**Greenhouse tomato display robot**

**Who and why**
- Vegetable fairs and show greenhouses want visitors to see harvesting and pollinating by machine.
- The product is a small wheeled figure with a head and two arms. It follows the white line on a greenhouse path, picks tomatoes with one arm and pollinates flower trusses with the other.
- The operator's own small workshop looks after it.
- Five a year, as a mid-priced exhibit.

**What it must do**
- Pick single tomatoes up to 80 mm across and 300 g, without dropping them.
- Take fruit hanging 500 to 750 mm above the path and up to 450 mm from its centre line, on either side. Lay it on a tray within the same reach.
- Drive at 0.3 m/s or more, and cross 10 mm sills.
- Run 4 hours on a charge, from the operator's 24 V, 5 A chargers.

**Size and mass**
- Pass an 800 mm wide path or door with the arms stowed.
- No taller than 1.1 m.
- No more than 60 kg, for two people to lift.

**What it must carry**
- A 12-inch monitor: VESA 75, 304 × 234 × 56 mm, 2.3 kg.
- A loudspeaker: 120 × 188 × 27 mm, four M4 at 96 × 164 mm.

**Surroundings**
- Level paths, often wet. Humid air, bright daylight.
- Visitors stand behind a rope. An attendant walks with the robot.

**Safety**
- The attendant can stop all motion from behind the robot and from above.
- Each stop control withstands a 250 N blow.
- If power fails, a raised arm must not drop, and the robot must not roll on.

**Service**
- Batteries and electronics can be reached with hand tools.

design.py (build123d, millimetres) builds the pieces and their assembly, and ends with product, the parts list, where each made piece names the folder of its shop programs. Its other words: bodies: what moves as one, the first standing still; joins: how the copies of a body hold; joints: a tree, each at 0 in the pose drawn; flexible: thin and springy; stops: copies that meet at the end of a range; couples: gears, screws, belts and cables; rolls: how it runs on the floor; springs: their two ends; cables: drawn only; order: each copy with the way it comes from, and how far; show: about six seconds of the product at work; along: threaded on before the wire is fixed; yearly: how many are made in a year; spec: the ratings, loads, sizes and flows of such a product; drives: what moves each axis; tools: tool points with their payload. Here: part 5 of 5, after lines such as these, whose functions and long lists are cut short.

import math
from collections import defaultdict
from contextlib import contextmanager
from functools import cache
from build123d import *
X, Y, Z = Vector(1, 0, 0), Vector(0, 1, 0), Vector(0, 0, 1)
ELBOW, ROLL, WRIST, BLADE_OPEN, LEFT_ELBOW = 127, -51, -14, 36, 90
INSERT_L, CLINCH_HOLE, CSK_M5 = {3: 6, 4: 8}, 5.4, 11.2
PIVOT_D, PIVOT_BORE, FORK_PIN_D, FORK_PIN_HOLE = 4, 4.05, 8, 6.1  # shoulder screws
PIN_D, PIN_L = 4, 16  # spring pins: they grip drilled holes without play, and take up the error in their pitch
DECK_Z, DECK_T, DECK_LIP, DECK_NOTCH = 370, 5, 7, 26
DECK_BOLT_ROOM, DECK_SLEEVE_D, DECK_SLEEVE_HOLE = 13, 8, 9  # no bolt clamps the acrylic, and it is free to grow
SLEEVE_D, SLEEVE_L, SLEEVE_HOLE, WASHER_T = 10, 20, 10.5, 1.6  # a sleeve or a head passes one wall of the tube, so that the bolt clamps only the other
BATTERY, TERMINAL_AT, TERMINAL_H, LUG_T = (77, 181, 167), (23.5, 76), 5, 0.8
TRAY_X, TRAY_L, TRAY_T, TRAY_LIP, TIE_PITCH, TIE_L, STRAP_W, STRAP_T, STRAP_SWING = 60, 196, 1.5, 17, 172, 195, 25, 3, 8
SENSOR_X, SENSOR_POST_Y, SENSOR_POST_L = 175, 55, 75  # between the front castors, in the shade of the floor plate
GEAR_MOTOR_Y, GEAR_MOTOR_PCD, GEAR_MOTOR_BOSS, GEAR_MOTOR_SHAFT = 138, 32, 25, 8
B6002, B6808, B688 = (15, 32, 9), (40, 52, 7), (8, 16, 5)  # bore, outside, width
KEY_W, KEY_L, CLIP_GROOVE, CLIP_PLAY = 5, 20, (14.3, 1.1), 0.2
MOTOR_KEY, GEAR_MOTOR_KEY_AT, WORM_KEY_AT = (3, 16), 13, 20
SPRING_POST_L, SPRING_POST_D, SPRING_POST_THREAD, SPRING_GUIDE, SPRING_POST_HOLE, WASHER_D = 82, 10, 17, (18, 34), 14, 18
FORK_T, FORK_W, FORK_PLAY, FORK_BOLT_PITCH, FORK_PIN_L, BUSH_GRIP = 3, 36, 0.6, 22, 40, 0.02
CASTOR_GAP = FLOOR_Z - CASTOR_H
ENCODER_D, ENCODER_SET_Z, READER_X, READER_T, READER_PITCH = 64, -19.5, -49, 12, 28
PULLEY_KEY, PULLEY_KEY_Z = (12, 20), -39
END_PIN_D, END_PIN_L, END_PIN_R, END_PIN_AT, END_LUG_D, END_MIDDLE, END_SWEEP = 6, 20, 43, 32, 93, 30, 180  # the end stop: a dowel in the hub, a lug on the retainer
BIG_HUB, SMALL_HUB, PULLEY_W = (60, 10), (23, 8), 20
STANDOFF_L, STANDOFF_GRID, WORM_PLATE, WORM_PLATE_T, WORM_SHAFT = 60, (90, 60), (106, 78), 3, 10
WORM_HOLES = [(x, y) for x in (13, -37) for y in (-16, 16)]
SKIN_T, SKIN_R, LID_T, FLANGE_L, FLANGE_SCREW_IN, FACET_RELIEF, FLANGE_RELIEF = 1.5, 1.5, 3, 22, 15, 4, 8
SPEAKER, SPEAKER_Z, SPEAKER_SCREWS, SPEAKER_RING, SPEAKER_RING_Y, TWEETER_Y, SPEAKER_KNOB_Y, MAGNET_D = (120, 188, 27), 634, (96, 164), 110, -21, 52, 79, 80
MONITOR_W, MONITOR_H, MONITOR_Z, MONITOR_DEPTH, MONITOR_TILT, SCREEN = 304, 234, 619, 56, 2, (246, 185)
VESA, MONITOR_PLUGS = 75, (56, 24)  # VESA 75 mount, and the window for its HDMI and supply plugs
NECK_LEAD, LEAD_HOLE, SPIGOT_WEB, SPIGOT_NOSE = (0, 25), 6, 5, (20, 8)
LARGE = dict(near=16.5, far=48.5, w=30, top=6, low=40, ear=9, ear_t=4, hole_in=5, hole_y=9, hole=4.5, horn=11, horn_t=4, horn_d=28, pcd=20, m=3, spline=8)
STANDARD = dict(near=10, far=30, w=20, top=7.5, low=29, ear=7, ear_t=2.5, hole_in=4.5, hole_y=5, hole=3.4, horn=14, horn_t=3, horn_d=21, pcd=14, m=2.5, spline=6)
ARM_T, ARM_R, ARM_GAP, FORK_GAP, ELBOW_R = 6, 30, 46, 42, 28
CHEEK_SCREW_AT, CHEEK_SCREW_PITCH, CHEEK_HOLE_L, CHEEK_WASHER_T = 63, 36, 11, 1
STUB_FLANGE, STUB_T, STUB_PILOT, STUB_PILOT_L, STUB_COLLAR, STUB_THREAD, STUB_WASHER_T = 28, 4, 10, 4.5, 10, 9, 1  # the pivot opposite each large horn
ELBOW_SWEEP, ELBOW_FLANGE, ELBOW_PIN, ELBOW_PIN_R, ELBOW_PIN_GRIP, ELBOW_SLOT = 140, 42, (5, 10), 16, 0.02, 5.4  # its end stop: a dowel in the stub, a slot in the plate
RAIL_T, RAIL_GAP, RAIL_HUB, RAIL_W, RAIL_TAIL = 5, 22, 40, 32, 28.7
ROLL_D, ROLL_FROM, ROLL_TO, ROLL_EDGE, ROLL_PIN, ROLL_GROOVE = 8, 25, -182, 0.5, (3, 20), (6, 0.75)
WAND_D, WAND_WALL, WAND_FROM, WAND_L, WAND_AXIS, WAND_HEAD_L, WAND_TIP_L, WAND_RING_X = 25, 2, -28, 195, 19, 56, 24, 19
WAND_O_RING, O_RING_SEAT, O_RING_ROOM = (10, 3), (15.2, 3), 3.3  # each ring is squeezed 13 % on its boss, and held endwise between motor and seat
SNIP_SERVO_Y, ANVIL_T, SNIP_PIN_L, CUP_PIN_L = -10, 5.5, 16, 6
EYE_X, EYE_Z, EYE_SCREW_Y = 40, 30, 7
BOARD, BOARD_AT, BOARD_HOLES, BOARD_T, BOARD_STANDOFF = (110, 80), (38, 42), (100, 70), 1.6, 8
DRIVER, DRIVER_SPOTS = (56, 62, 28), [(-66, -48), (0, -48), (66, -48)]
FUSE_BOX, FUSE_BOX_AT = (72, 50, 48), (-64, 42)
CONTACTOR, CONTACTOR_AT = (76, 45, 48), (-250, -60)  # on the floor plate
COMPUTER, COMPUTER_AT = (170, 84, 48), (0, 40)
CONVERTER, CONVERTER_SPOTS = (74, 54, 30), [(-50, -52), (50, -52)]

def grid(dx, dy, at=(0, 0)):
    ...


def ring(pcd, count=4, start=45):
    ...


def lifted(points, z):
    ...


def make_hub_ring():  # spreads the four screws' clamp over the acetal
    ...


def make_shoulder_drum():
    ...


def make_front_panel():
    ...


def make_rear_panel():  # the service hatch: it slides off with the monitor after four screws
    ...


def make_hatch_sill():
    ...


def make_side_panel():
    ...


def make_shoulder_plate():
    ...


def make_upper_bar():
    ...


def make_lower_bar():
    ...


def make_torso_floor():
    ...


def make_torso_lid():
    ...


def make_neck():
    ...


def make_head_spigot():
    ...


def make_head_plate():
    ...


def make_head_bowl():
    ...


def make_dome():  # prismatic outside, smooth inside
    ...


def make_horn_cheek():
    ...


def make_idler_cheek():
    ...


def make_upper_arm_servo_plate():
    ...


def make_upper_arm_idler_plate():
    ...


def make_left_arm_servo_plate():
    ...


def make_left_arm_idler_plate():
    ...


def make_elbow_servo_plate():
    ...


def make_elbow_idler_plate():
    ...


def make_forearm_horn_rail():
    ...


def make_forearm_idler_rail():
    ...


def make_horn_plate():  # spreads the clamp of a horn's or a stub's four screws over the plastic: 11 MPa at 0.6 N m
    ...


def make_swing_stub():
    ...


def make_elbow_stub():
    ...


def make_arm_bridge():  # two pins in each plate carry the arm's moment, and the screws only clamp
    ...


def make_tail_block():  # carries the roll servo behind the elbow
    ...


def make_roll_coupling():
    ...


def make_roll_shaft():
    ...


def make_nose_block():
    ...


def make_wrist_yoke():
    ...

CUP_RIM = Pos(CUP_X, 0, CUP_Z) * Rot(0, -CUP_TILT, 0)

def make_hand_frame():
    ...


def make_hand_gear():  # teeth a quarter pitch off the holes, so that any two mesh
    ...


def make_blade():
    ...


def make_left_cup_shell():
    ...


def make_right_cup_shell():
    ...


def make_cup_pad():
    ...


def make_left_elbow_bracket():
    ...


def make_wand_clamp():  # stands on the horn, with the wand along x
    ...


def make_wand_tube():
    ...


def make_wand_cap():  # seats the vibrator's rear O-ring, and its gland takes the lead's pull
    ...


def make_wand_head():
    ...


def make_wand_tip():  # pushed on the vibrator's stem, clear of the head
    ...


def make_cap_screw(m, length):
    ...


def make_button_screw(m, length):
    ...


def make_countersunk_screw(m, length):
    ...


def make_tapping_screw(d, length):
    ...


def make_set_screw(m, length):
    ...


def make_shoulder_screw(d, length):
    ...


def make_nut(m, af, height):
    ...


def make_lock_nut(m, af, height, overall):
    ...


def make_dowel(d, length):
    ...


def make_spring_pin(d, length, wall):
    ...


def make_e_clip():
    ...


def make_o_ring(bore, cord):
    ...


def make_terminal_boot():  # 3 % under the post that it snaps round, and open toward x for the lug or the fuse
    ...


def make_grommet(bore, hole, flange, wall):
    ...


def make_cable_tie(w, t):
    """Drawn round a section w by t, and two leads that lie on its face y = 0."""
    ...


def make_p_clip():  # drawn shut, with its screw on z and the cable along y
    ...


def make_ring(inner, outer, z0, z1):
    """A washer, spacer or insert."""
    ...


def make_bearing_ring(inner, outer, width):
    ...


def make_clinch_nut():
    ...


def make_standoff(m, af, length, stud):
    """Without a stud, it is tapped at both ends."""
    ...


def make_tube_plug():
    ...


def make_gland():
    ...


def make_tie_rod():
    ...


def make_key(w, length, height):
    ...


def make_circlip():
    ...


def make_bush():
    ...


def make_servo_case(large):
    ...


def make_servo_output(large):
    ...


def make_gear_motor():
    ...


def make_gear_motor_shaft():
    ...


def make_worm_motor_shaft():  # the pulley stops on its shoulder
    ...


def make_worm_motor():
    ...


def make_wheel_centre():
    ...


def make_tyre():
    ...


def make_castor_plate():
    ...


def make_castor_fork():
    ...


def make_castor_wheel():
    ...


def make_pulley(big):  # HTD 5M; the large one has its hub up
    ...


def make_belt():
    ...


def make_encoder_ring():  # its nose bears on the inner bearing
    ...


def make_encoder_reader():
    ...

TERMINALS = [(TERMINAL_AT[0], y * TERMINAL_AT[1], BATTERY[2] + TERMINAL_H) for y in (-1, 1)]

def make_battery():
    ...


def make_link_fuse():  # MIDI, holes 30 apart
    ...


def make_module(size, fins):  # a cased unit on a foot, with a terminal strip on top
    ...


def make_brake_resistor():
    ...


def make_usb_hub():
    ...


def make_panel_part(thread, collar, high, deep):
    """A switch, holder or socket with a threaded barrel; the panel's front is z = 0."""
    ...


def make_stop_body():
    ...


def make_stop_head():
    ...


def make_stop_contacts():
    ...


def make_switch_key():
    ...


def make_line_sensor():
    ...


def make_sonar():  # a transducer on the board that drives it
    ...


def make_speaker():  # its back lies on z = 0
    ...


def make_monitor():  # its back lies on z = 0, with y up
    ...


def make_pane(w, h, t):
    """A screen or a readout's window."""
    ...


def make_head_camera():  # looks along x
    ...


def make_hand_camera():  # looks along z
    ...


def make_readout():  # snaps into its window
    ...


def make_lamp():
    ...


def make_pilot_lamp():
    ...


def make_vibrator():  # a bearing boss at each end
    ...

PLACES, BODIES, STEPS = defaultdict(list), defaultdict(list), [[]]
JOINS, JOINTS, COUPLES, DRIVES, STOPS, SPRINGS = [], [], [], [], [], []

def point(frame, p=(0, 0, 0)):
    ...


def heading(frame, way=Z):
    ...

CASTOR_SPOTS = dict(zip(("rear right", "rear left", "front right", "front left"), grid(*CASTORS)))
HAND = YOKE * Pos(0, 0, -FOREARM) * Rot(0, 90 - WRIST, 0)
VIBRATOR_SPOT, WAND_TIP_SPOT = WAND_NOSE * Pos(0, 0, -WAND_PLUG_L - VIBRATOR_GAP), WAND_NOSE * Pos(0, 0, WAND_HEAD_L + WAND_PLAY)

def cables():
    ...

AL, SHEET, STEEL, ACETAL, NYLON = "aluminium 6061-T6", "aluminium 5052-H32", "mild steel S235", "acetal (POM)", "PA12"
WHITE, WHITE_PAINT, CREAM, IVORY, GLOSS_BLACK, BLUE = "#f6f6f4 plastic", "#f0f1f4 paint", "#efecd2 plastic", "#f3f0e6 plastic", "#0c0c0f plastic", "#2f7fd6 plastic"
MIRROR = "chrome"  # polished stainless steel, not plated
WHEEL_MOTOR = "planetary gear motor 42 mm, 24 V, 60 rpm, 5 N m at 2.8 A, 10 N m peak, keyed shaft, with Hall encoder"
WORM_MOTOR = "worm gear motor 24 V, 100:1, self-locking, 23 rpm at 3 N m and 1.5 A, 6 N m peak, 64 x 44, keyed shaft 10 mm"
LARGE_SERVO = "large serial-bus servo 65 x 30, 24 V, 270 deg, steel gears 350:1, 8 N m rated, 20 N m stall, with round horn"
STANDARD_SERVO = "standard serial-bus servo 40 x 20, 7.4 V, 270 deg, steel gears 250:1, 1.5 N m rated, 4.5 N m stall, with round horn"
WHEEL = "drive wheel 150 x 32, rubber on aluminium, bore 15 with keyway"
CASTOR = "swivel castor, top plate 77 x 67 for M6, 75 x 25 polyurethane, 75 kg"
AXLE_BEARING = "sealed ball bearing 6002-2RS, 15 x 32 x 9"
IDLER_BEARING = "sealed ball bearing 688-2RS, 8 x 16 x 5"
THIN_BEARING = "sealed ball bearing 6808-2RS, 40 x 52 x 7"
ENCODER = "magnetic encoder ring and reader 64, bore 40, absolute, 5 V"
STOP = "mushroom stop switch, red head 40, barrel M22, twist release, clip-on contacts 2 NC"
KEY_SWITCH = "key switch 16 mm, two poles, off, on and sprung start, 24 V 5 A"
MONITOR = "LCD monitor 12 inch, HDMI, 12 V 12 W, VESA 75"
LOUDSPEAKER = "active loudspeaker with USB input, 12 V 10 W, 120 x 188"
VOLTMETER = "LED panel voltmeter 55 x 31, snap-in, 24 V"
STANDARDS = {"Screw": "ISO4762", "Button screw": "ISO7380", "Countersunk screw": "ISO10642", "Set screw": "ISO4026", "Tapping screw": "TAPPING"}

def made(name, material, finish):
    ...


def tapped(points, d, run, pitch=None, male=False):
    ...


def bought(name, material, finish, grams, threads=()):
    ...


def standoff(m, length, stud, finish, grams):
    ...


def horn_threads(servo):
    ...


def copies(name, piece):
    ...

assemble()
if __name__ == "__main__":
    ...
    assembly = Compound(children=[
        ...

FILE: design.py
        *copies("Shoulder drum", make_shoulder_drum()),  # Shoulder drum
        *copies("Hub ring", make_hub_ring()),  # Hub ring
        *copies("Front panel", make_front_panel()),  # Front panel
        *copies("Rear panel", make_rear_panel()),  # Rear panel
        *copies("Side panel", make_side_panel()),  # Side panel
        *copies("Hatch sill", make_hatch_sill()),  # Hatch sill
        *copies("Shoulder plate", make_shoulder_plate()),  # Shoulder plate
        *copies("Upper bar", make_upper_bar()),  # Upper bar
        *copies("Lower bar", make_lower_bar()),  # Lower bar
        *copies("Torso floor", make_torso_floor()),  # Torso floor
        *copies("Torso lid", make_torso_lid()),  # Torso lid
        *copies("Neck", make_neck()),  # Neck
        *copies("Head spigot", make_head_spigot()),  # Head spigot
        *copies("Head plate", make_head_plate()),  # Head plate
        *copies("Head bowl", make_head_bowl()),  # Head bowl
        *copies("Dome", make_dome()),  # Dome
        *copies("Horn cheek", make_horn_cheek()),  # Horn cheek
        *copies("Idler cheek", make_idler_cheek()),  # Idler cheek
        *copies("Horn plate", make_horn_plate()),  # Horn plate
        *copies("Swing stub", make_swing_stub()),  # Swing stub
        *copies("Elbow stub", make_elbow_stub()),  # Elbow stub
        *copies("Upper arm servo plate", make_upper_arm_servo_plate()),  # Upper arm servo plate
        *copies("Upper arm idler plate", make_upper_arm_idler_plate()),  # Upper arm idler plate
        *copies("Left arm servo plate", make_left_arm_servo_plate()),  # Left arm servo plate
        *copies("Left arm idler plate", make_left_arm_idler_plate()),  # Left arm idler plate
        *copies("Elbow servo plate", make_elbow_servo_plate()),  # Elbow servo plate
        *copies("Elbow idler plate", make_elbow_idler_plate()),  # Elbow idler plate
        *copies("Forearm horn rail", make_forearm_horn_rail()),  # Forearm horn rail
        *copies("Forearm idler rail", make_forearm_idler_rail()),  # Forearm idler rail
        *copies("Arm bridge", make_arm_bridge()),  # Arm bridge
        *copies("Tail block", make_tail_block()),  # Tail block
        *copies("Roll coupling", make_roll_coupling()),  # Roll coupling
        *copies("Roll shaft", make_roll_shaft()),  # Roll shaft
        *copies("Nose block", make_nose_block()),  # Nose block
        *copies("Wrist yoke", make_wrist_yoke()),  # Wrist yoke
        *copies("Hand frame", make_hand_frame()),  # Hand frame
        *copies("Hand gear", make_hand_gear()),  # Hand gear
        *copies("Blade", make_blade()),  # Blade
        *copies("Left cup shell", make_left_cup_shell()),  # Left cup shell
        *copies("Right cup shell", make_right_cup_shell()),  # Right cup shell
        *copies("Cup pad", make_cup_pad()),  # Cup pad
        *copies("Left elbow bracket", make_left_elbow_bracket()),  # Left elbow bracket
        *copies("Wand clamp", make_wand_clamp()),  # Wand clamp
        *copies("Wand tube", make_wand_tube()),  # Wand tube
        *copies("Wand cap", make_wand_cap()),  # Wand cap
        *copies("Wand head", make_wand_head()),  # Wand head
        *copies("Wand tip", make_wand_tip()),  # Wand tip
        *copies("Wheel motor", make_gear_motor()),  # Wheel motor
        *copies("Wheel motor shaft", make_gear_motor_shaft()),  # Wheel motor shaft
        *copies("Wheel centre", make_wheel_centre()),  # Wheel centre
        *copies("Tyre", make_tyre()),  # Tyre
        *copies("Key 3x16", make_key(*MOTOR_KEY, 3)),  # Key 3x16
        *copies("Key 5x20", make_key(KEY_W, KEY_L, 5)),  # Key 5x20
        *copies("Key 12x20", make_key(*PULLEY_KEY, 8)),  # Key 12x20
        *copies("Circlip", make_circlip()),  # Circlip
        *copies("E-clip", make_e_clip()),  # E-clip
        *copies("Bearing 6002 outer ring", make_bearing_ring(21, B6002[1], B6002[2])),  # Bearing 6002 outer ring
        *copies("Bearing 6002 inner ring", make_bearing_ring(B6002[0], 20.4, B6002[2])),  # Bearing 6002 inner ring
        *copies("Bearing 688 outer ring", make_bearing_ring(11, B688[1], B688[2])),  # Bearing 688 outer ring
        *copies("Bearing 688 inner ring", make_bearing_ring(B688[0], 10.6, B688[2])),  # Bearing 688 inner ring
        *copies("Bearing 6808 outer ring", make_bearing_ring(44.4, B6808[1], B6808[2])),  # Bearing 6808 outer ring
        *copies("Bearing 6808 inner ring", make_bearing_ring(B6808[0], 44.2, B6808[2])),  # Bearing 6808 inner ring
        *copies("Castor plate", make_castor_plate()),  # Castor plate
        *copies("Castor fork", make_castor_fork()),  # Castor fork
        *copies("Castor wheel", make_castor_wheel()),  # Castor wheel
        *copies("Castor spacer", make_ring(6.4, 12, 0, CASTOR_GAP)),  # Castor spacer
        *copies("Bolt sleeve", make_ring(6.4, SLEEVE_D, 0, SLEEVE_L)),  # Bolt sleeve
        *copies("Deck sleeve", make_ring(4.3, DECK_SLEEVE_D, 0, DECK_T)),  # Deck sleeve
        *copies("Wide washer M6", make_ring(6.4, WASHER_D, 0, WASHER_T)),  # Wide washer M6
        *copies("Wide washer M4", make_ring(4.3, 12, 0, CHEEK_WASHER_T)),  # Wide washer M4
        *copies("Tube plug", make_tube_plug()),  # Tube plug
        *copies("Cable gland", make_gland()),  # Cable gland
        *copies("P-clip", make_p_clip()),  # P-clip
        *copies("Lid grommet", make_grommet(8, 2 * LEAD_HOLE, 15, LID_T)),  # Lid grommet
        *copies("Spigot grommet", make_grommet(4.2, LEAD_HOLE, 7, SPIGOT_WEB)),  # Spigot grommet
        *copies("Arm cable tie", make_cable_tie(ARM_GAP + 2 * ARM_T, ARM_T)),  # Arm cable tie
        *copies("Forearm cable tie", make_cable_tie(RAIL_W - 4, RAIL_GAP + 2 * RAIL_T)),  # Forearm cable tie
        *copies("Sensor post", make_standoff(4, 7, SENSOR_POST_L, 8)),  # Sensor post
        *copies("Standoff M5x60", make_standoff(5, 8, STANDOFF_L, 0)),  # Standoff M5x60
        *copies("Standoff M3x8", make_standoff(3, 5.5, BOARD_STANDOFF, 6)),  # Standoff M3x8
        *copies("Line sensor", make_line_sensor()),  # Line sensor
        *copies("Sonar", make_sonar()),  # Sonar
        *copies("Tie rod", make_tie_rod()),  # Tie rod
        *copies("Battery", make_battery()),  # Battery
        *copies("Link fuse", make_link_fuse()),  # Link fuse
        *copies("Cable lug", make_ring(5.3, 10, 0, LUG_T)),  # Cable lug
        *copies("Terminal boot", make_terminal_boot()),  # Terminal boot
        *copies("Computer", make_module(COMPUTER, 22)),  # Computer
        *copies("Logic converter", make_module(CONVERTER, 10)),  # Logic converter
        *copies("Servo converter", make_module(CONVERTER, 10)),  # Servo converter
        *copies("Contactor", make_module(CONTACTOR, 0)),  # Contactor
        *copies("Brake resistor", make_brake_resistor()),  # Brake resistor
        *copies("Fuse box", make_module(FUSE_BOX, 0)),  # Fuse box
        *copies("Motor driver", make_module(DRIVER, 8)),  # Motor driver
        *copies("USB hub", make_usb_hub()),  # USB hub
        *copies("Stop button body", make_stop_body()),  # Stop button body
        *copies("Stop button head", make_stop_head()),  # Stop button head
        *copies("Stop button nut", make_ring(22, 29, -6, 0)),  # Stop button nut
        *copies("Stop button contacts", make_stop_contacts()),  # Stop button contacts
        *copies("Fuse holder", make_panel_part(15, 19, 10, 40)),  # Fuse holder
        *copies("Panel nut M15", make_ring(15, 20, -4, 0)),  # Panel nut M15
        *copies("Charge socket", make_panel_part(16, 20, 6, 20)),  # Charge socket
        *copies("Key switch", make_panel_part(16, 21, 8, 24)),  # Key switch
        *copies("Switch key", make_switch_key()),  # Switch key
        *copies("Panel nut M16", make_ring(16, 21, -4, 0)),  # Panel nut M16
        *copies("Encoder ring", make_encoder_ring()),  # Encoder ring
        *copies("Encoder reader", make_encoder_reader()),  # Encoder reader
        *copies("Large pulley", make_pulley(True)),  # Large pulley
        *copies("Small pulley", make_pulley(False)),  # Small pulley
        *copies("Belt", make_belt()),  # Belt
        *copies("Worm motor", make_worm_motor()),  # Worm motor
        *copies("Worm motor shaft", make_worm_motor_shaft()),  # Worm motor shaft
        *copies("Speaker", make_speaker()),  # Speaker
        *copies("Speaker ring", make_ring(SPEAKER_RING - 7, SPEAKER_RING, 0, 2.5)),  # Speaker ring
        *copies("Monitor", make_monitor()),  # Monitor
        *copies("Screen", make_pane(SCREEN[0] - 2.4, SCREEN[1] - 2.4, 1)),  # Screen
        *copies("Head camera", make_head_camera()),  # Head camera
        *copies("Hand camera", make_hand_camera()),  # Hand camera
        *copies("Readout", make_readout()),  # Readout
        *copies("Readout window", make_pane(33.8, 13.8, 1)),  # Readout window
        *copies("Lamp", make_lamp()),  # Lamp
        *copies("Pilot lamp", make_pilot_lamp()),  # Pilot lamp
        *copies("Vibrator", make_vibrator()),  # Vibrator
        *copies("O-ring", make_o_ring(*WAND_O_RING)),  # O-ring
        *copies("Large servo case", make_servo_case(True)),  # Large servo case
        *copies("Large servo output", make_servo_output(True)),  # Large servo output
        *copies("Standard servo case", make_servo_case(False)),  # Standard servo case
        *copies("Standard servo output", make_servo_output(False)),  # Standard servo output
        *copies("Bush", make_bush()),  # Bush
        *copies("End stop pin", make_dowel(END_PIN_D, END_PIN_L)),  # End stop pin
        *copies("Elbow stop pin", make_dowel(*ELBOW_PIN)),  # Elbow stop pin
        *copies("Hub pin", make_spring_pin(PIN_D, PIN_L, 0.8)),  # Hub pin
        *copies("Bridge pin", make_spring_pin(PIN_D, PIN_L, 0.5)),  # Bridge pin
        *copies("Roll pin", make_spring_pin(*ROLL_PIN, 0.6)),  # Roll pin
        *copies("Shoulder screw 8x40", make_shoulder_screw(FORK_PIN_D, FORK_PIN_L)),  # Shoulder screw 8x40
        *copies("Shoulder screw 4x16", make_shoulder_screw(PIVOT_D, SNIP_PIN_L)),  # Shoulder screw 4x16
        *copies("Shoulder screw 4x6", make_shoulder_screw(PIVOT_D, CUP_PIN_L)),  # Shoulder screw 4x6
        *copies("Insert M3", make_ring(3, 4, -INSERT_L[3], 0)),  # Insert M3
        *copies("Insert M4", make_ring(4, 5, -INSERT_L[4], 0)),  # Insert M4
        *copies("Washer M3", make_ring(3.2, 7, 0, 0.5)),  # Washer M3
        *copies("Washer M5", make_ring(5.3, 10, 0, STUB_WASHER_T)),  # Washer M5
        *copies("Clinch nut M4", make_clinch_nut()),  # Clinch nut M4
        *copies("Wave washer M4", make_ring(4.3, 9, 0, 0.5)),  # Wave washer M4
        *copies("Nut M6", make_nut(6, 10, 5.2)),  # Nut M6
        *copies("Lock nut M4", make_lock_nut(4, 7, 3.2, 5)),  # Lock nut M4
        *copies("Lock nut M6", make_lock_nut(6, 10, 5.2, 7)),  # Lock nut M6
        *copies("Button screw M4x10", make_button_screw(4, 10)),  # Button screw M4x10
        *copies("Button screw M4x12", make_button_screw(4, 12)),  # Button screw M4x12
        *copies("Button screw M4x16", make_button_screw(4, 16)),  # Button screw M4x16
        *copies("Button screw M4x8", make_button_screw(4, 8)),  # Button screw M4x8
        *copies("Button screw M5x8", make_button_screw(5, 8)),  # Button screw M5x8
        *copies("Countersunk screw M5x12", make_countersunk_screw(5, 12)),  # Countersunk screw M5x12
        *copies("Countersunk screw M5x16", make_countersunk_screw(5, 16)),  # Countersunk screw M5x16
        *copies("Screw M2.5x10", make_cap_screw(2.5, 10)),  # Screw M2.5x10
        *copies("Screw M2.5x12", make_cap_screw(2.5, 12)),  # Screw M2.5x12
        *copies("Screw M2.5x16", make_cap_screw(2.5, 16)),  # Screw M2.5x16
        *copies("Screw M2.5x8", make_cap_screw(2.5, 8)),  # Screw M2.5x8
        *copies("Screw M3x10", make_cap_screw(3, 10)),  # Screw M3x10
        *copies("Screw M3x12", make_cap_screw(3, 12)),  # Screw M3x12
        *copies("Screw M3x16", make_cap_screw(3, 16)),  # Screw M3x16
        *copies("Screw M3x20", make_cap_screw(3, 20)),  # Screw M3x20
        *copies("Screw M3x6", make_cap_screw(3, 6)),  # Screw M3x6
        *copies("Screw M4x10", make_cap_screw(4, 10)),  # Screw M4x10
        *copies("Screw M4x12", make_cap_screw(4, 12)),  # Screw M4x12
        *copies("Screw M4x16", make_cap_screw(4, 16)),  # Screw M4x16
        *copies("Screw M4x20", make_cap_screw(4, 20)),  # Screw M4x20
        *copies("Screw M4x30", make_cap_screw(4, 30)),  # Screw M4x30
        *copies("Screw M4x35", make_cap_screw(4, 35)),  # Screw M4x35
        *copies("Screw M4x40", make_cap_screw(4, 40)),  # Screw M4x40
        *copies("Screw M4x8", make_cap_screw(4, 8)),  # Screw M4x8
        *copies("Screw M5x10", make_cap_screw(5, 10)),  # Screw M5x10
        *copies("Screw M5x8", make_cap_screw(5, 8)),  # Screw M5x8
        *copies("Screw M6x16", make_cap_screw(6, 16)),  # Screw M6x16
        *copies("Screw M6x30", make_cap_screw(6, 30)),  # Screw M6x30
        *copies("Screw M6x35", make_cap_screw(6, 35)),  # Screw M6x35
        *copies("Set screw M4x6", make_set_screw(4, 6)),  # Set screw M4x6
        *copies("Set screw M4x8", make_set_screw(4, 8)),  # Set screw M4x8
        *copies("Tapping screw 2.9x13", make_tapping_screw(2.9, 13)),  # Tapping screw 2.9x13
        *copies("Tapping screw 2.9x16", make_tapping_screw(2.9, 16)),  # Tapping screw 2.9x16
        *copies("Tapping screw 2.9x9.5", make_tapping_screw(2.9, 9.5)),  # Tapping screw 2.9x9.5
    ])

product = {
    "name": "Greenhouse tomato display robot",
    "yearly": 5,
    "pieces": {
        **made("Floor plate", AL, "aluminium"),
        **made("Frame rail", STEEL, "black paint"),
        **made("Frame post", STEEL, "black paint"),
        **made("Cross rail", STEEL, "black paint"),
        **made("Wheel arm", AL, "aluminium"),
        **made("Arm fork", STEEL, "zinc steel"),
        **made("Wheel spring", "spring steel", "zinc steel"),
        **made("Spring post", AL, "aluminium"),
        **made("Wheel arch", NYLON, "black plastic"),
        **made("Bearing cap", AL, "aluminium"),
        **made("Axle spacer", AL, "aluminium"),
        **made("Axle sleeve", AL, "aluminium"),
        **made("Axle", "stainless steel 303", "steel"),
        **made("Motor mount", AL, "aluminium"),
        **made("Battery tray", SHEET, "aluminium"),
        **made("Battery strap", STEEL, "zinc steel"),
        **made("Front rack", AL, "aluminium"),
        **made("Rear rack", AL, "aluminium"),
        **made("Motion board", "FR4", "green plastic"),
        **made("Torso board", "FR4", "green plastic"),
        **made("Service panel", SHEET, "yellow paint"),
        **made("Sensor hood", NYLON, "black plastic"),
        **made("Sensor apron", "foam", "black rubber"),
        **made("Sonar bracket", SHEET, "aluminium"),
        **made("Skirt stay", SHEET, "aluminium"),
        **made("Hoop half", SHEET, "aluminium"),
        **made("Right skirt", "ABS", GLOSS_BLACK),
        **made("Left skirt", "ABS", GLOSS_BLACK),
        **made("Deck", "acrylic", WHITE),
        **made("Plinth side", "stainless steel 304", MIRROR),
        **made("Plinth end", "stainless steel 304", MIRROR),
        **made("Joint housing", AL, "aluminium"),
        **made("Joint spacer", AL, "aluminium"),
        **made("Retainer", AL, "aluminium"),
        **made("Hollow shaft", AL, "aluminium"),
        **made("Worm motor plate", AL, "aluminium"),
        **made("Waist plate", AL, "aluminium"),
        **made("Waist hub", AL, "aluminium"),
        **made("Shoulder hub", ACETAL, CREAM),
        **made("Shoulder drum", ACETAL, CREAM),
        **made("Hub ring", AL, "aluminium"),
        **made("Front panel", SHEET, WHITE_PAINT),
        **made("Rear panel", SHEET, WHITE_PAINT),
        **made("Side panel", SHEET, WHITE_PAINT),
        **made("Hatch sill", AL, "aluminium"),
        **made("Shoulder plate", AL, "aluminium"),
        **made("Upper bar", AL, "aluminium"),
        **made("Lower bar", AL, "aluminium"),
        **made("Torso floor", SHEET, WHITE_PAINT),
        **made("Torso lid", SHEET, WHITE_PAINT),
        **made("Neck", ACETAL, WHITE),
        **made("Head spigot", AL, "aluminium"),
        **made("Head plate", ACETAL, WHITE),
        **made("Head bowl", NYLON, "#c9ced4 plastic"),
        **made("Dome", "resin", "clear"),
        **made("Horn cheek", ACETAL, IVORY),
        **made("Idler cheek", ACETAL, IVORY),
        **made("Horn plate", AL, "aluminium"),
        **made("Swing stub", "stainless steel 303", "steel"),
        **made("Elbow stub", "stainless steel 303", "steel"),
        **made("Upper arm servo plate", ACETAL, IVORY),
        **made("Upper arm idler plate", ACETAL, IVORY),
        **made("Left arm servo plate", "acrylic", "clear"),
        **made("Left arm idler plate", "acrylic", "clear"),
        **made("Elbow servo plate", ACETAL, IVORY),
        **made("Elbow idler plate", ACETAL, IVORY),
        **made("Forearm horn rail", ACETAL, IVORY),
        **made("Forearm idler rail", ACETAL, IVORY),
        **made("Arm bridge", NYLON, IVORY),
        **made("Tail block", NYLON, "black plastic"),
        **made("Roll coupling", AL, "aluminium"),
        **made("Roll shaft", "stainless steel 303", "steel"),
        **made("Nose block", NYLON, IVORY),
        **made("Wrist yoke", NYLON, IVORY),
        **made("Hand frame", NYLON, IVORY),
        **made("Hand gear", "aluminium 7075-T6", "aluminium"),
        **made("Blade", "stainless steel 420", "steel"),
        **made("Left cup shell", NYLON, CREAM),
        **made("Right cup shell", NYLON, CREAM),
        **made("Cup pad", "foam", CREAM),
        **made("Left elbow bracket", NYLON, IVORY),
        **made("Wand clamp", NYLON, IVORY),
        **made("Wand tube", "acrylic", "clear"),
        **made("Wand cap", "ABS", WHITE),
        **made("Wand head", "ABS", WHITE),
        **made("Wand tip", "ABS", BLUE),
        "Wheel motor": bought(WHEEL_MOTOR, "steel", "steel", 880, tapped(lifted(ring(GEAR_MOTOR_PCD), 0), 4, -8 * Z)),
        "Wheel motor shaft": bought(WHEEL_MOTOR, "steel", "steel", 14),
        "Wheel centre": bought(WHEEL, "aluminium", "aluminium", 330),
        "Tyre": bought(WHEEL, "rubber", "black rubber", 230),
        "Key 3x16": bought("parallel key DIN6885 A 3 x 3 x 16, steel C45", "steel", "steel", 1.1),
        "Key 5x20": bought("parallel key DIN6885 A 5 x 5 x 20, steel C45", "steel", "steel", 3.7),
        "Key 12x20": bought("parallel key DIN6885 A 12 x 8 x 20, steel C45", "steel", "steel", 13),
        "Circlip": bought("shaft circlip DIN 471 15 x 1, groove 14.3 x 1.1", "spring steel", "blackened steel", 0.7) | {"flexible": True},
        "E-clip": {"bought": f"DIN6799 {ROLL_GROOVE[0]}"},
        "Bearing 6002 outer ring": bought(AXLE_BEARING, "bearing steel", "steel", 21),
        "Bearing 6002 inner ring": bought(AXLE_BEARING, "bearing steel", "steel", 11),
        "Bearing 688 outer ring": bought(IDLER_BEARING, "bearing steel", "steel", 2.6),
        "Bearing 688 inner ring": bought(IDLER_BEARING, "bearing steel", "steel", 1.4),
        "Bearing 6808 outer ring": bought(THIN_BEARING, "bearing steel", "steel", 20),
        "Bearing 6808 inner ring": bought(THIN_BEARING, "bearing steel", "steel", 13),
        "Castor plate": bought(CASTOR, "zinc steel", "zinc steel", 153),
        "Castor fork": bought(CASTOR, "zinc steel", "zinc steel", 194),
        "Castor wheel": bought(CASTOR, "polyurethane", "dark grey plastic", 87),
        "Castor spacer": bought("aluminium spacer 6.4 x 12 x 15", "aluminium", "aluminium", 3.3),
        "Bolt sleeve": bought("steel distance sleeve 6.4 x 10 x 20", "steel", "zinc steel", 7.3),
        "Deck sleeve": bought("aluminium round spacer M4 x 5, plain, outside 8", "aluminium", "aluminium", 0.48),
        "Wide washer M6": bought("large washer ISO7093 M6, 18 x 1.6", "steel", "zinc steel", 2.8),
        "Wide washer M4": bought("large washer ISO7093 M4, 12 x 1", "steel", "zinc steel", 0.8),
        "Tube plug": bought("short press-in stopper, square 20, for 1.5 wall", "LDPE", "black plastic", 1.5),
        "Cable gland": {"bought": "GLAND M12"},
        "P-clip": bought("nylon P-clip 6 mm, 10 wide, M4, black", "PA6", "black plastic", 0.6),
        "Lid grommet": bought("rubber sleeve grommet, hole 12, bore 8, wall 3", "rubber", "black rubber", 0.5),
        "Spigot grommet": bought("rubber sleeve grommet, hole 6, bore 4.2, wall 5", "rubber", "black rubber", 0.2),
        "Arm cable tie": bought("nylon cable tie 3.6 wide, drawn round a flat bar", "PA6", "white plastic", 0.8),
        "Forearm cable tie": bought("nylon cable tie 3.6 wide, drawn round a flat bar", "PA6", "white plastic", 0.8),
        "Sensor post": standoff(4, SENSOR_POST_L, 8, "blackened steel", 22),
        "Standoff M5x60": standoff(5, STANDOFF_L, 0, "zinc steel", 22),
        "Standoff M3x8": standoff(3, BOARD_STANDOFF, 6, "brass", 1.6),
        "Line sensor": bought("line sensor strip, 8 modulated infrared pairs, range 5 to 25 mm, three I2C sockets, 5 V 0.1 A", "FR4", "black plastic", 12),
        "Sonar": bought("ultrasonic ranging module with its driver, one 16 mm transducer, 0.2 to 7 m, I2C, 5 V", "FR4", BLUE, 6),
        "Tie rod": {"bought": f"ROD M6x{TIE_L}"},
        "Battery": bought("sealed lead-acid battery 12 V 20 Ah, 181 x 77 x 167", "ABS", "dark grey plastic", 6300, tapped(TERMINALS, 5, -9 * Z)),
        "Link fuse": bought("bolt-down fuse MIDI 30 A, 32 V", "copper", "tin", 5),
        "Cable lug": bought("crimp ring lug M5 for 2.5 mm2", "copper", "tin", 0.4),
        "Terminal boot": bought("insulating boot for a 12 mm battery post", "rubber", "black rubber", 0.6),
        "Computer": bought("fanless computer with USB-C video, 12 V 15 W", "aluminium", "black paint", 950),
        "Logic converter": bought("DC converter 24 V to 12 V 10 A, with cut-off for a flat battery", "aluminium", "aluminium", 260),
        "Servo converter": bought("DC converter 24 V to 7.4 V 20 A", "aluminium", "aluminium", 260),
        "Contactor": bought("DC contactor, 24 V coil with diode, four changeover poles of 30 A", "PBT", "grey plastic", 230),
        "Brake resistor": bought("aluminium-clad wirewound resistor 0.47 ohm, 25 W, with twin lead", "aluminium", "aluminium", 25),
        "Fuse box": bought("relay and fuse box with terminal strip, one 24 V 30 A relay with diode, six mini blade fuses", "PBT", "grey plastic", 110),
        "Motor driver": bought("dual H-bridge motor driver 24 V 2 x 10 A", "aluminium", "red paint", 110),
        "USB hub": bought("USB-C hub with HDMI and three USB-A ports, flanged, 5 V", "aluminium", "grey paint", 70),
        "Stop button body": bought(STOP, "PA6", "yellow plastic", 14, tapped([(0, 0, 0)], 22, -13 * Z, 1.5, True)),
        "Stop button head": bought(STOP, "PA6", "red plastic", 14),
        "Stop button nut": bought(STOP, "PA6", "grey plastic", 4, tapped([(0, 0, 0)], 22, -6 * Z, 1.5)),
        "Stop button contacts": bought(STOP, "PA6", "grey plastic", 28),
        "Fuse holder": bought("panel fuse holder with fuse 6.3 x 32, 20 A", "PBT", "black plastic", 14, tapped([(0, 0, 0)], 15, -14 * Z, 1, True)),
        "Panel nut M15": bought("panel nut M15 x 1", "brass", "nickel", 4, tapped([(0, 0, 0)], 15, -4 * Z, 1)),
        "Charge socket": bought("charge socket 16 mm, 2 poles, 24 V 5 A", "zinc", "nickel", 16, tapped([(0, 0, 0)], 16, -14 * Z, 1, True)),
        "Key switch": bought(KEY_SWITCH, "zinc", "black plastic", 25, tapped([(0, 0, 0)], 16, -14 * Z, 1, True)),
        "Switch key": bought(KEY_SWITCH, "PA6", "black plastic", 4),
        "Panel nut M16": bought("panel nut M16 x 1", "brass", "nickel", 4, tapped([(0, 0, 0)], 16, -4 * Z, 1)),
        "Encoder ring": bought(ENCODER, "steel", "blackened steel", 220, tapped([(20, 0, ENCODER_SET_Z)], 4, 7 * X)),
        "Encoder reader": bought(ENCODER, "zinc", "zinc", 32),
        "Large pulley": bought("timing pulley HTD 5M, 60 teeth, 15 mm belt, bore 40 with keyway", "aluminium", "aluminium", 330, tapped([(20, 0, PULLEY_W / 2 + BIG_HUB[1] / 2)], 4, 10 * X)),
        "Small pulley": bought("HTD 5M pinion with hub and set screw, 20 grooves, 20 wide, bore 10 with keyway", "aluminium", "aluminium", 41, tapped([(5, 0, -PULLEY_W / 2 - SMALL_HUB[1] / 2)], 4, 6.5 * X)),
        "Belt": bought("timing belt round-tooth 5 mm, 15 wide, endless, 400 long, 80 teeth", "rubber", "black rubber", 20),
        "Worm motor": bought(WORM_MOTOR, "zinc alloy", "zinc", 520, tapped(lifted(WORM_HOLES, 0), 4, -8 * Z)),
        "Worm motor shaft": bought(WORM_MOTOR, "steel", "steel", 26),
        "Speaker": bought(LOUDSPEAKER, "ABS", "black plastic", 750, tapped(lifted(grid(*SPEAKER_SCREWS), 0), 4, 9 * Z)),
        "Speaker ring": bought(LOUDSPEAKER, "aluminium", "aluminium", 8),
        "Monitor": bought(MONITOR, "ABS", "#e6e6dc plastic", 2000, tapped(lifted(grid(VESA, VESA), 0), 4, 9 * Z)),
        "Screen": bought(MONITOR, "glass", "#35607a plastic", 250),
        "Head camera": bought("USB colour camera 38 x 38 with zoom lens and 1 mm pitch lead socket, 5 V", "aluminium", "black plastic", 110),
        "Hand camera": bought("USB mini camera 22 x 22 with M12 lens, 5 V", "aluminium", "black plastic", 16, tapped([(x * EYE_SCREW_Y, 0, 0) for x in (-1, 1)], 2.5, 6 * Z)),
        "Readout": bought(VOLTMETER, "ABS", "black plastic", 18),
        "Readout window": bought(VOLTMETER, "acrylic", "#e0303c plastic", 1),
        "Lamp": bought("LED effect lamp module 12 V 3 W with terminal strip", "aluminium", "grey plastic", 70),
        "Pilot lamp": bought("LED pilot lamp 5 mm with resistor and leads, 12 V", "PC", "#e0303c plastic", 0.5),
        "Vibrator": bought("pollinator vibration motor 17 x 120 with 10 mm end bosses and 4 mm stem, 7.4 V 1 W", "ABS", "#4f8fdc plastic", 50),
        "O-ring": {"bought": "ORING {}x{}".format(*WAND_O_RING)},
        "Large servo case": bought(LARGE_SERVO, "aluminium", "black plastic", 165),
        "Large servo output": bought(LARGE_SERVO, "aluminium", "aluminium", 10, horn_threads(LARGE)),
        "Standard servo case": bought(STANDARD_SERVO, "aluminium", "black plastic", 62),
        "Standard servo output": bought(STANDARD_SERVO, "aluminium", "aluminium", 4, horn_threads(STANDARD)),
        "Bush": bought("flanged plain bronze bush 8 x 12 x 10", "phosphor bronze", "bronze", 5),
        "End stop pin": {"bought": f"ISO2338 {END_PIN_D}x{END_PIN_L}"},
        "Elbow stop pin": {"bought": "ISO2338 {}x{}".format(*ELBOW_PIN)},
        "Hub pin": bought("slotted spring pin ISO 8752 4 x 16, heavy duty, 11.24 kN", "spring steel", "blackened steel", 0.93),
        "Bridge pin": bought("slotted spring pin ISO 13337 4 x 16, light duty, 8 kN", "spring steel", "steel", 0.64),
        "Roll pin": bought("slotted spring pin ISO 8752 3 x 20, heavy duty, 6.32 kN", "spring steel", "blackened steel", 0.66),
        "Shoulder screw 8x40": bought("shoulder screw 8 x 40, M6, ISO 7379, 12.9", "alloy steel", "steel", 23, tapped([(0, 0, 0)], 6, -11 * Z, male=True)),
        "Shoulder screw 4x16": bought("shoulder screw 4 x 16, M3, 12.9, nylon patch", "alloy steel", "steel", 2.7, tapped([(0, 0, 0)], 3, -7 * Z, male=True)),
        "Shoulder screw 4x6": bought("shoulder screw 4 x 6, M3, 12.9, nylon patch", "alloy steel", "steel", 1.7, tapped([(0, 0, 0)], 3, -7 * Z, male=True)),
        "Insert M3": {"bought": f"INSERT M3x{INSERT_L[3]}"},
        "Insert M4": {"bought": f"INSERT M4x{INSERT_L[4]}"},
        "Washer M3": {"bought": "ISO7089 M3"},

        "Washer M5": {"bought": "ISO7089 M5"},
        "Clinch nut M4": {"bought": "CLINCH M4"},
        "Wave washer M4": {"bought": "DIN137 M4"},
        "Nut M6": {"bought": "ISO4032 M6"},
        "Lock nut M4": {"bought": "ISO10511 M4"},
        "Lock nut M6": {"bought": "ISO7040 M6"},
        **{name: {"bought": f"{STANDARDS[kind]} {size}", "finish": "steel"} for name in PLACES for kind, _, size in [name.rpartition(" ")] if kind in STANDARDS},
    },
    "bodies": BODIES,
    "joins": JOINS,
    "joints": JOINTS,
    "stops": STOPS,
    "springs": SPRINGS,
    "couples": COUPLES,
    "drives": DRIVES,
    "rolls": {"along": [1, 0, 0], "wheels": [["right wheel", "Tyre-1"], ["left wheel", "Tyre-2"], *[[f"{name} castor wheel", f"Castor wheel-{k + 1}"] for k, name in enumerate(CASTOR_SPOTS)]]},
    "tools": [
        {"on": "Right cup shell-1", "at": point(HAND * CUP_RIM), "payload_kg": 0.3},
        {"on": "Wand tip-1", "at": point(WAND_TIP_SPOT, (0, 0, WAND_TIP_L)), "payload_kg": 0.05},
    ],
    # Every cable but the three battery leads has its return in the same sheath; power goes by flat twin 2.5 mm2 in the base (d is its thickness), by 0.75 mm2 in torso and arms. Rails and loads
    #   24 V, 20 A: two 12 V 20 Ah batteries, joined by a 30 A fuse > 20 A panel fuse > fuse box. The charge socket joins there (5 A). It never drives off and moves its arms at once.
    #   main relay, in the fuse box: the key pulls it in, and a timer on the motion board holds it for 10 s after key-off, whatever the controller does. Behind it, each on its fuse:
    #     24 V drives, 15 A > contactor > the three drivers.   24 V servos, 7.5 A > contactor > torso board.   7.5 A > logic converter.   10 A > servo converter.   1 A > stop loop.
    #   12 V, 10 A: logic converter > computer, motion board, and the torso board (3 A) for monitor, loudspeaker and lamps.
    #   7.4 V, 20 A: servo converter > contactor > torso board, three fuses of 7.5 A for two standard servos each (3.3 A at stall).   5 V, 1 A: the motion board's controller module > encoders, line sensor, sonars.
    #   stop loop: tail button > torso button > the key's start contact, bridged by the contactor's fourth pole > its coil > the board's watchdog timer (plug "relays").
    #     A button, or 0.2 s without the controller's beat, drops the contactor, and only the key resets it. All fourteen drives and the vibrator then lose their supply; the servo bus stays open.
    #     The worm gears lock themselves. The contactor's break contacts short each servo rail through a resistor, so that the servos brake: the loaded arm sinks at 32 degrees a second at most,
    #     and a hand can push it away. A blown main fuse or a flat battery drops the contactor alike.
    #     The break contact of the drives' pole puts the drivers' rail on the 24 V resistor too: the wheel motors brake through the bridges' diodes.
    #   parking, at key-off and when the battery falls to 22 V (the key's second pole brings it to the board): waist and swings 0; right shoulder 45, elbow on its end stop, roll 0, wrist -70, scissors shut;
    #     left shoulder -58 and elbow 91, with the wand's tip on the deck. Each servo joint then hangs plumb or rests, and the right hand is 30 clear of the skirt.
    #   wheel motors, 2.8 A and 6 A peak, with their Hall encoders: middle driver, 6-core leads through the floor; board plug "wheels"
    #   waist motor, 1.5 A and 3 A peak: left driver, plug "waist"; waist encoder: plug "encoder"; line sensor, and from its sockets both sonar modules: I2C behind a buffer, plug "floor"
    #   seven cables through the waist: 7.4 V (2.5 mm2), 24 V (1.5 mm2), 12 V (1 mm2), signals and stop loop (plug "torso"), USB-C to the hub, and both shoulder motors (right driver, plug "shoulders")
    #   from the torso board: shoulder encoders, stop button, loudspeaker, monitor, neck servo, head (lamps, voltmeter), and the arms; servo plugs are JST VH at 7.4 V and Micro-Fit at 24 V, and 12 V comes in on Mate-N-Lok and leaves on Mini-Fit
    #   from the hub: HDMI to the monitor, USB to the loudspeaker and to each camera; a camera's own small plug goes through first
    #   through the right shoulder: swing and elbow (24 V, 3 A each at stall); roll and wrist (7.4 V); scissors and cup (7.4 V); the hand camera. The second servo's lead is spliced ahead of the first one's plug.
    #   through the left shoulder: swing (24 V) and elbow (7.4 V), each on its own lead of the servo bus; the vibrator, switched by a transistor on the motion board
    "cables": cables(),
    "order": STEPS[0],
    "show": [
        {"move": {"roll": 300}, "seconds": 1},
        {"move": {"waist": -25, "neck": -15, "right shoulder": 75, "right swing": -36, "elbow": -75, "forearm roll": 45, "wrist": -20, "right cup": 30, "left shoulder": 40, "left swing": 20, "left elbow": -25}, "seconds": 1.8},
        {"move": {"right cup": 0}, "seconds": 0.5},
        {"move": {"scissors": -BLADE_OPEN}, "seconds": 0.4},
        {"move": {"waist": -55, "neck": 10, "right shoulder": 25, "right swing": -21, "elbow": -70, "forearm roll": 26, "wrist": 20, "left shoulder": 0, "left swing": 0, "left elbow": 0}, "seconds": 1.5},
        {"move": {"right cup": 35, "scissors": 0}, "seconds": 0.5},
        {"move": {"waist": 0, "neck": 0, "right shoulder": 0, "right swing": 0, "elbow": 0, "forearm roll": 0, "wrist": 0, "right cup": 0}, "seconds": 1.3},
    ],
    "spec": {"grams": 48000, "volts": 24, "run_hours": 4, "size": [None, None, 980], "mates": [["Rear panel-1", "VESA 75"]],
             "loads": [{"on": f"Stop button head-{k + 1}", "newtons": 250, "way": heading(spot, -Z)} for k, spot in enumerate(PLACES["Stop button head"])]},
}
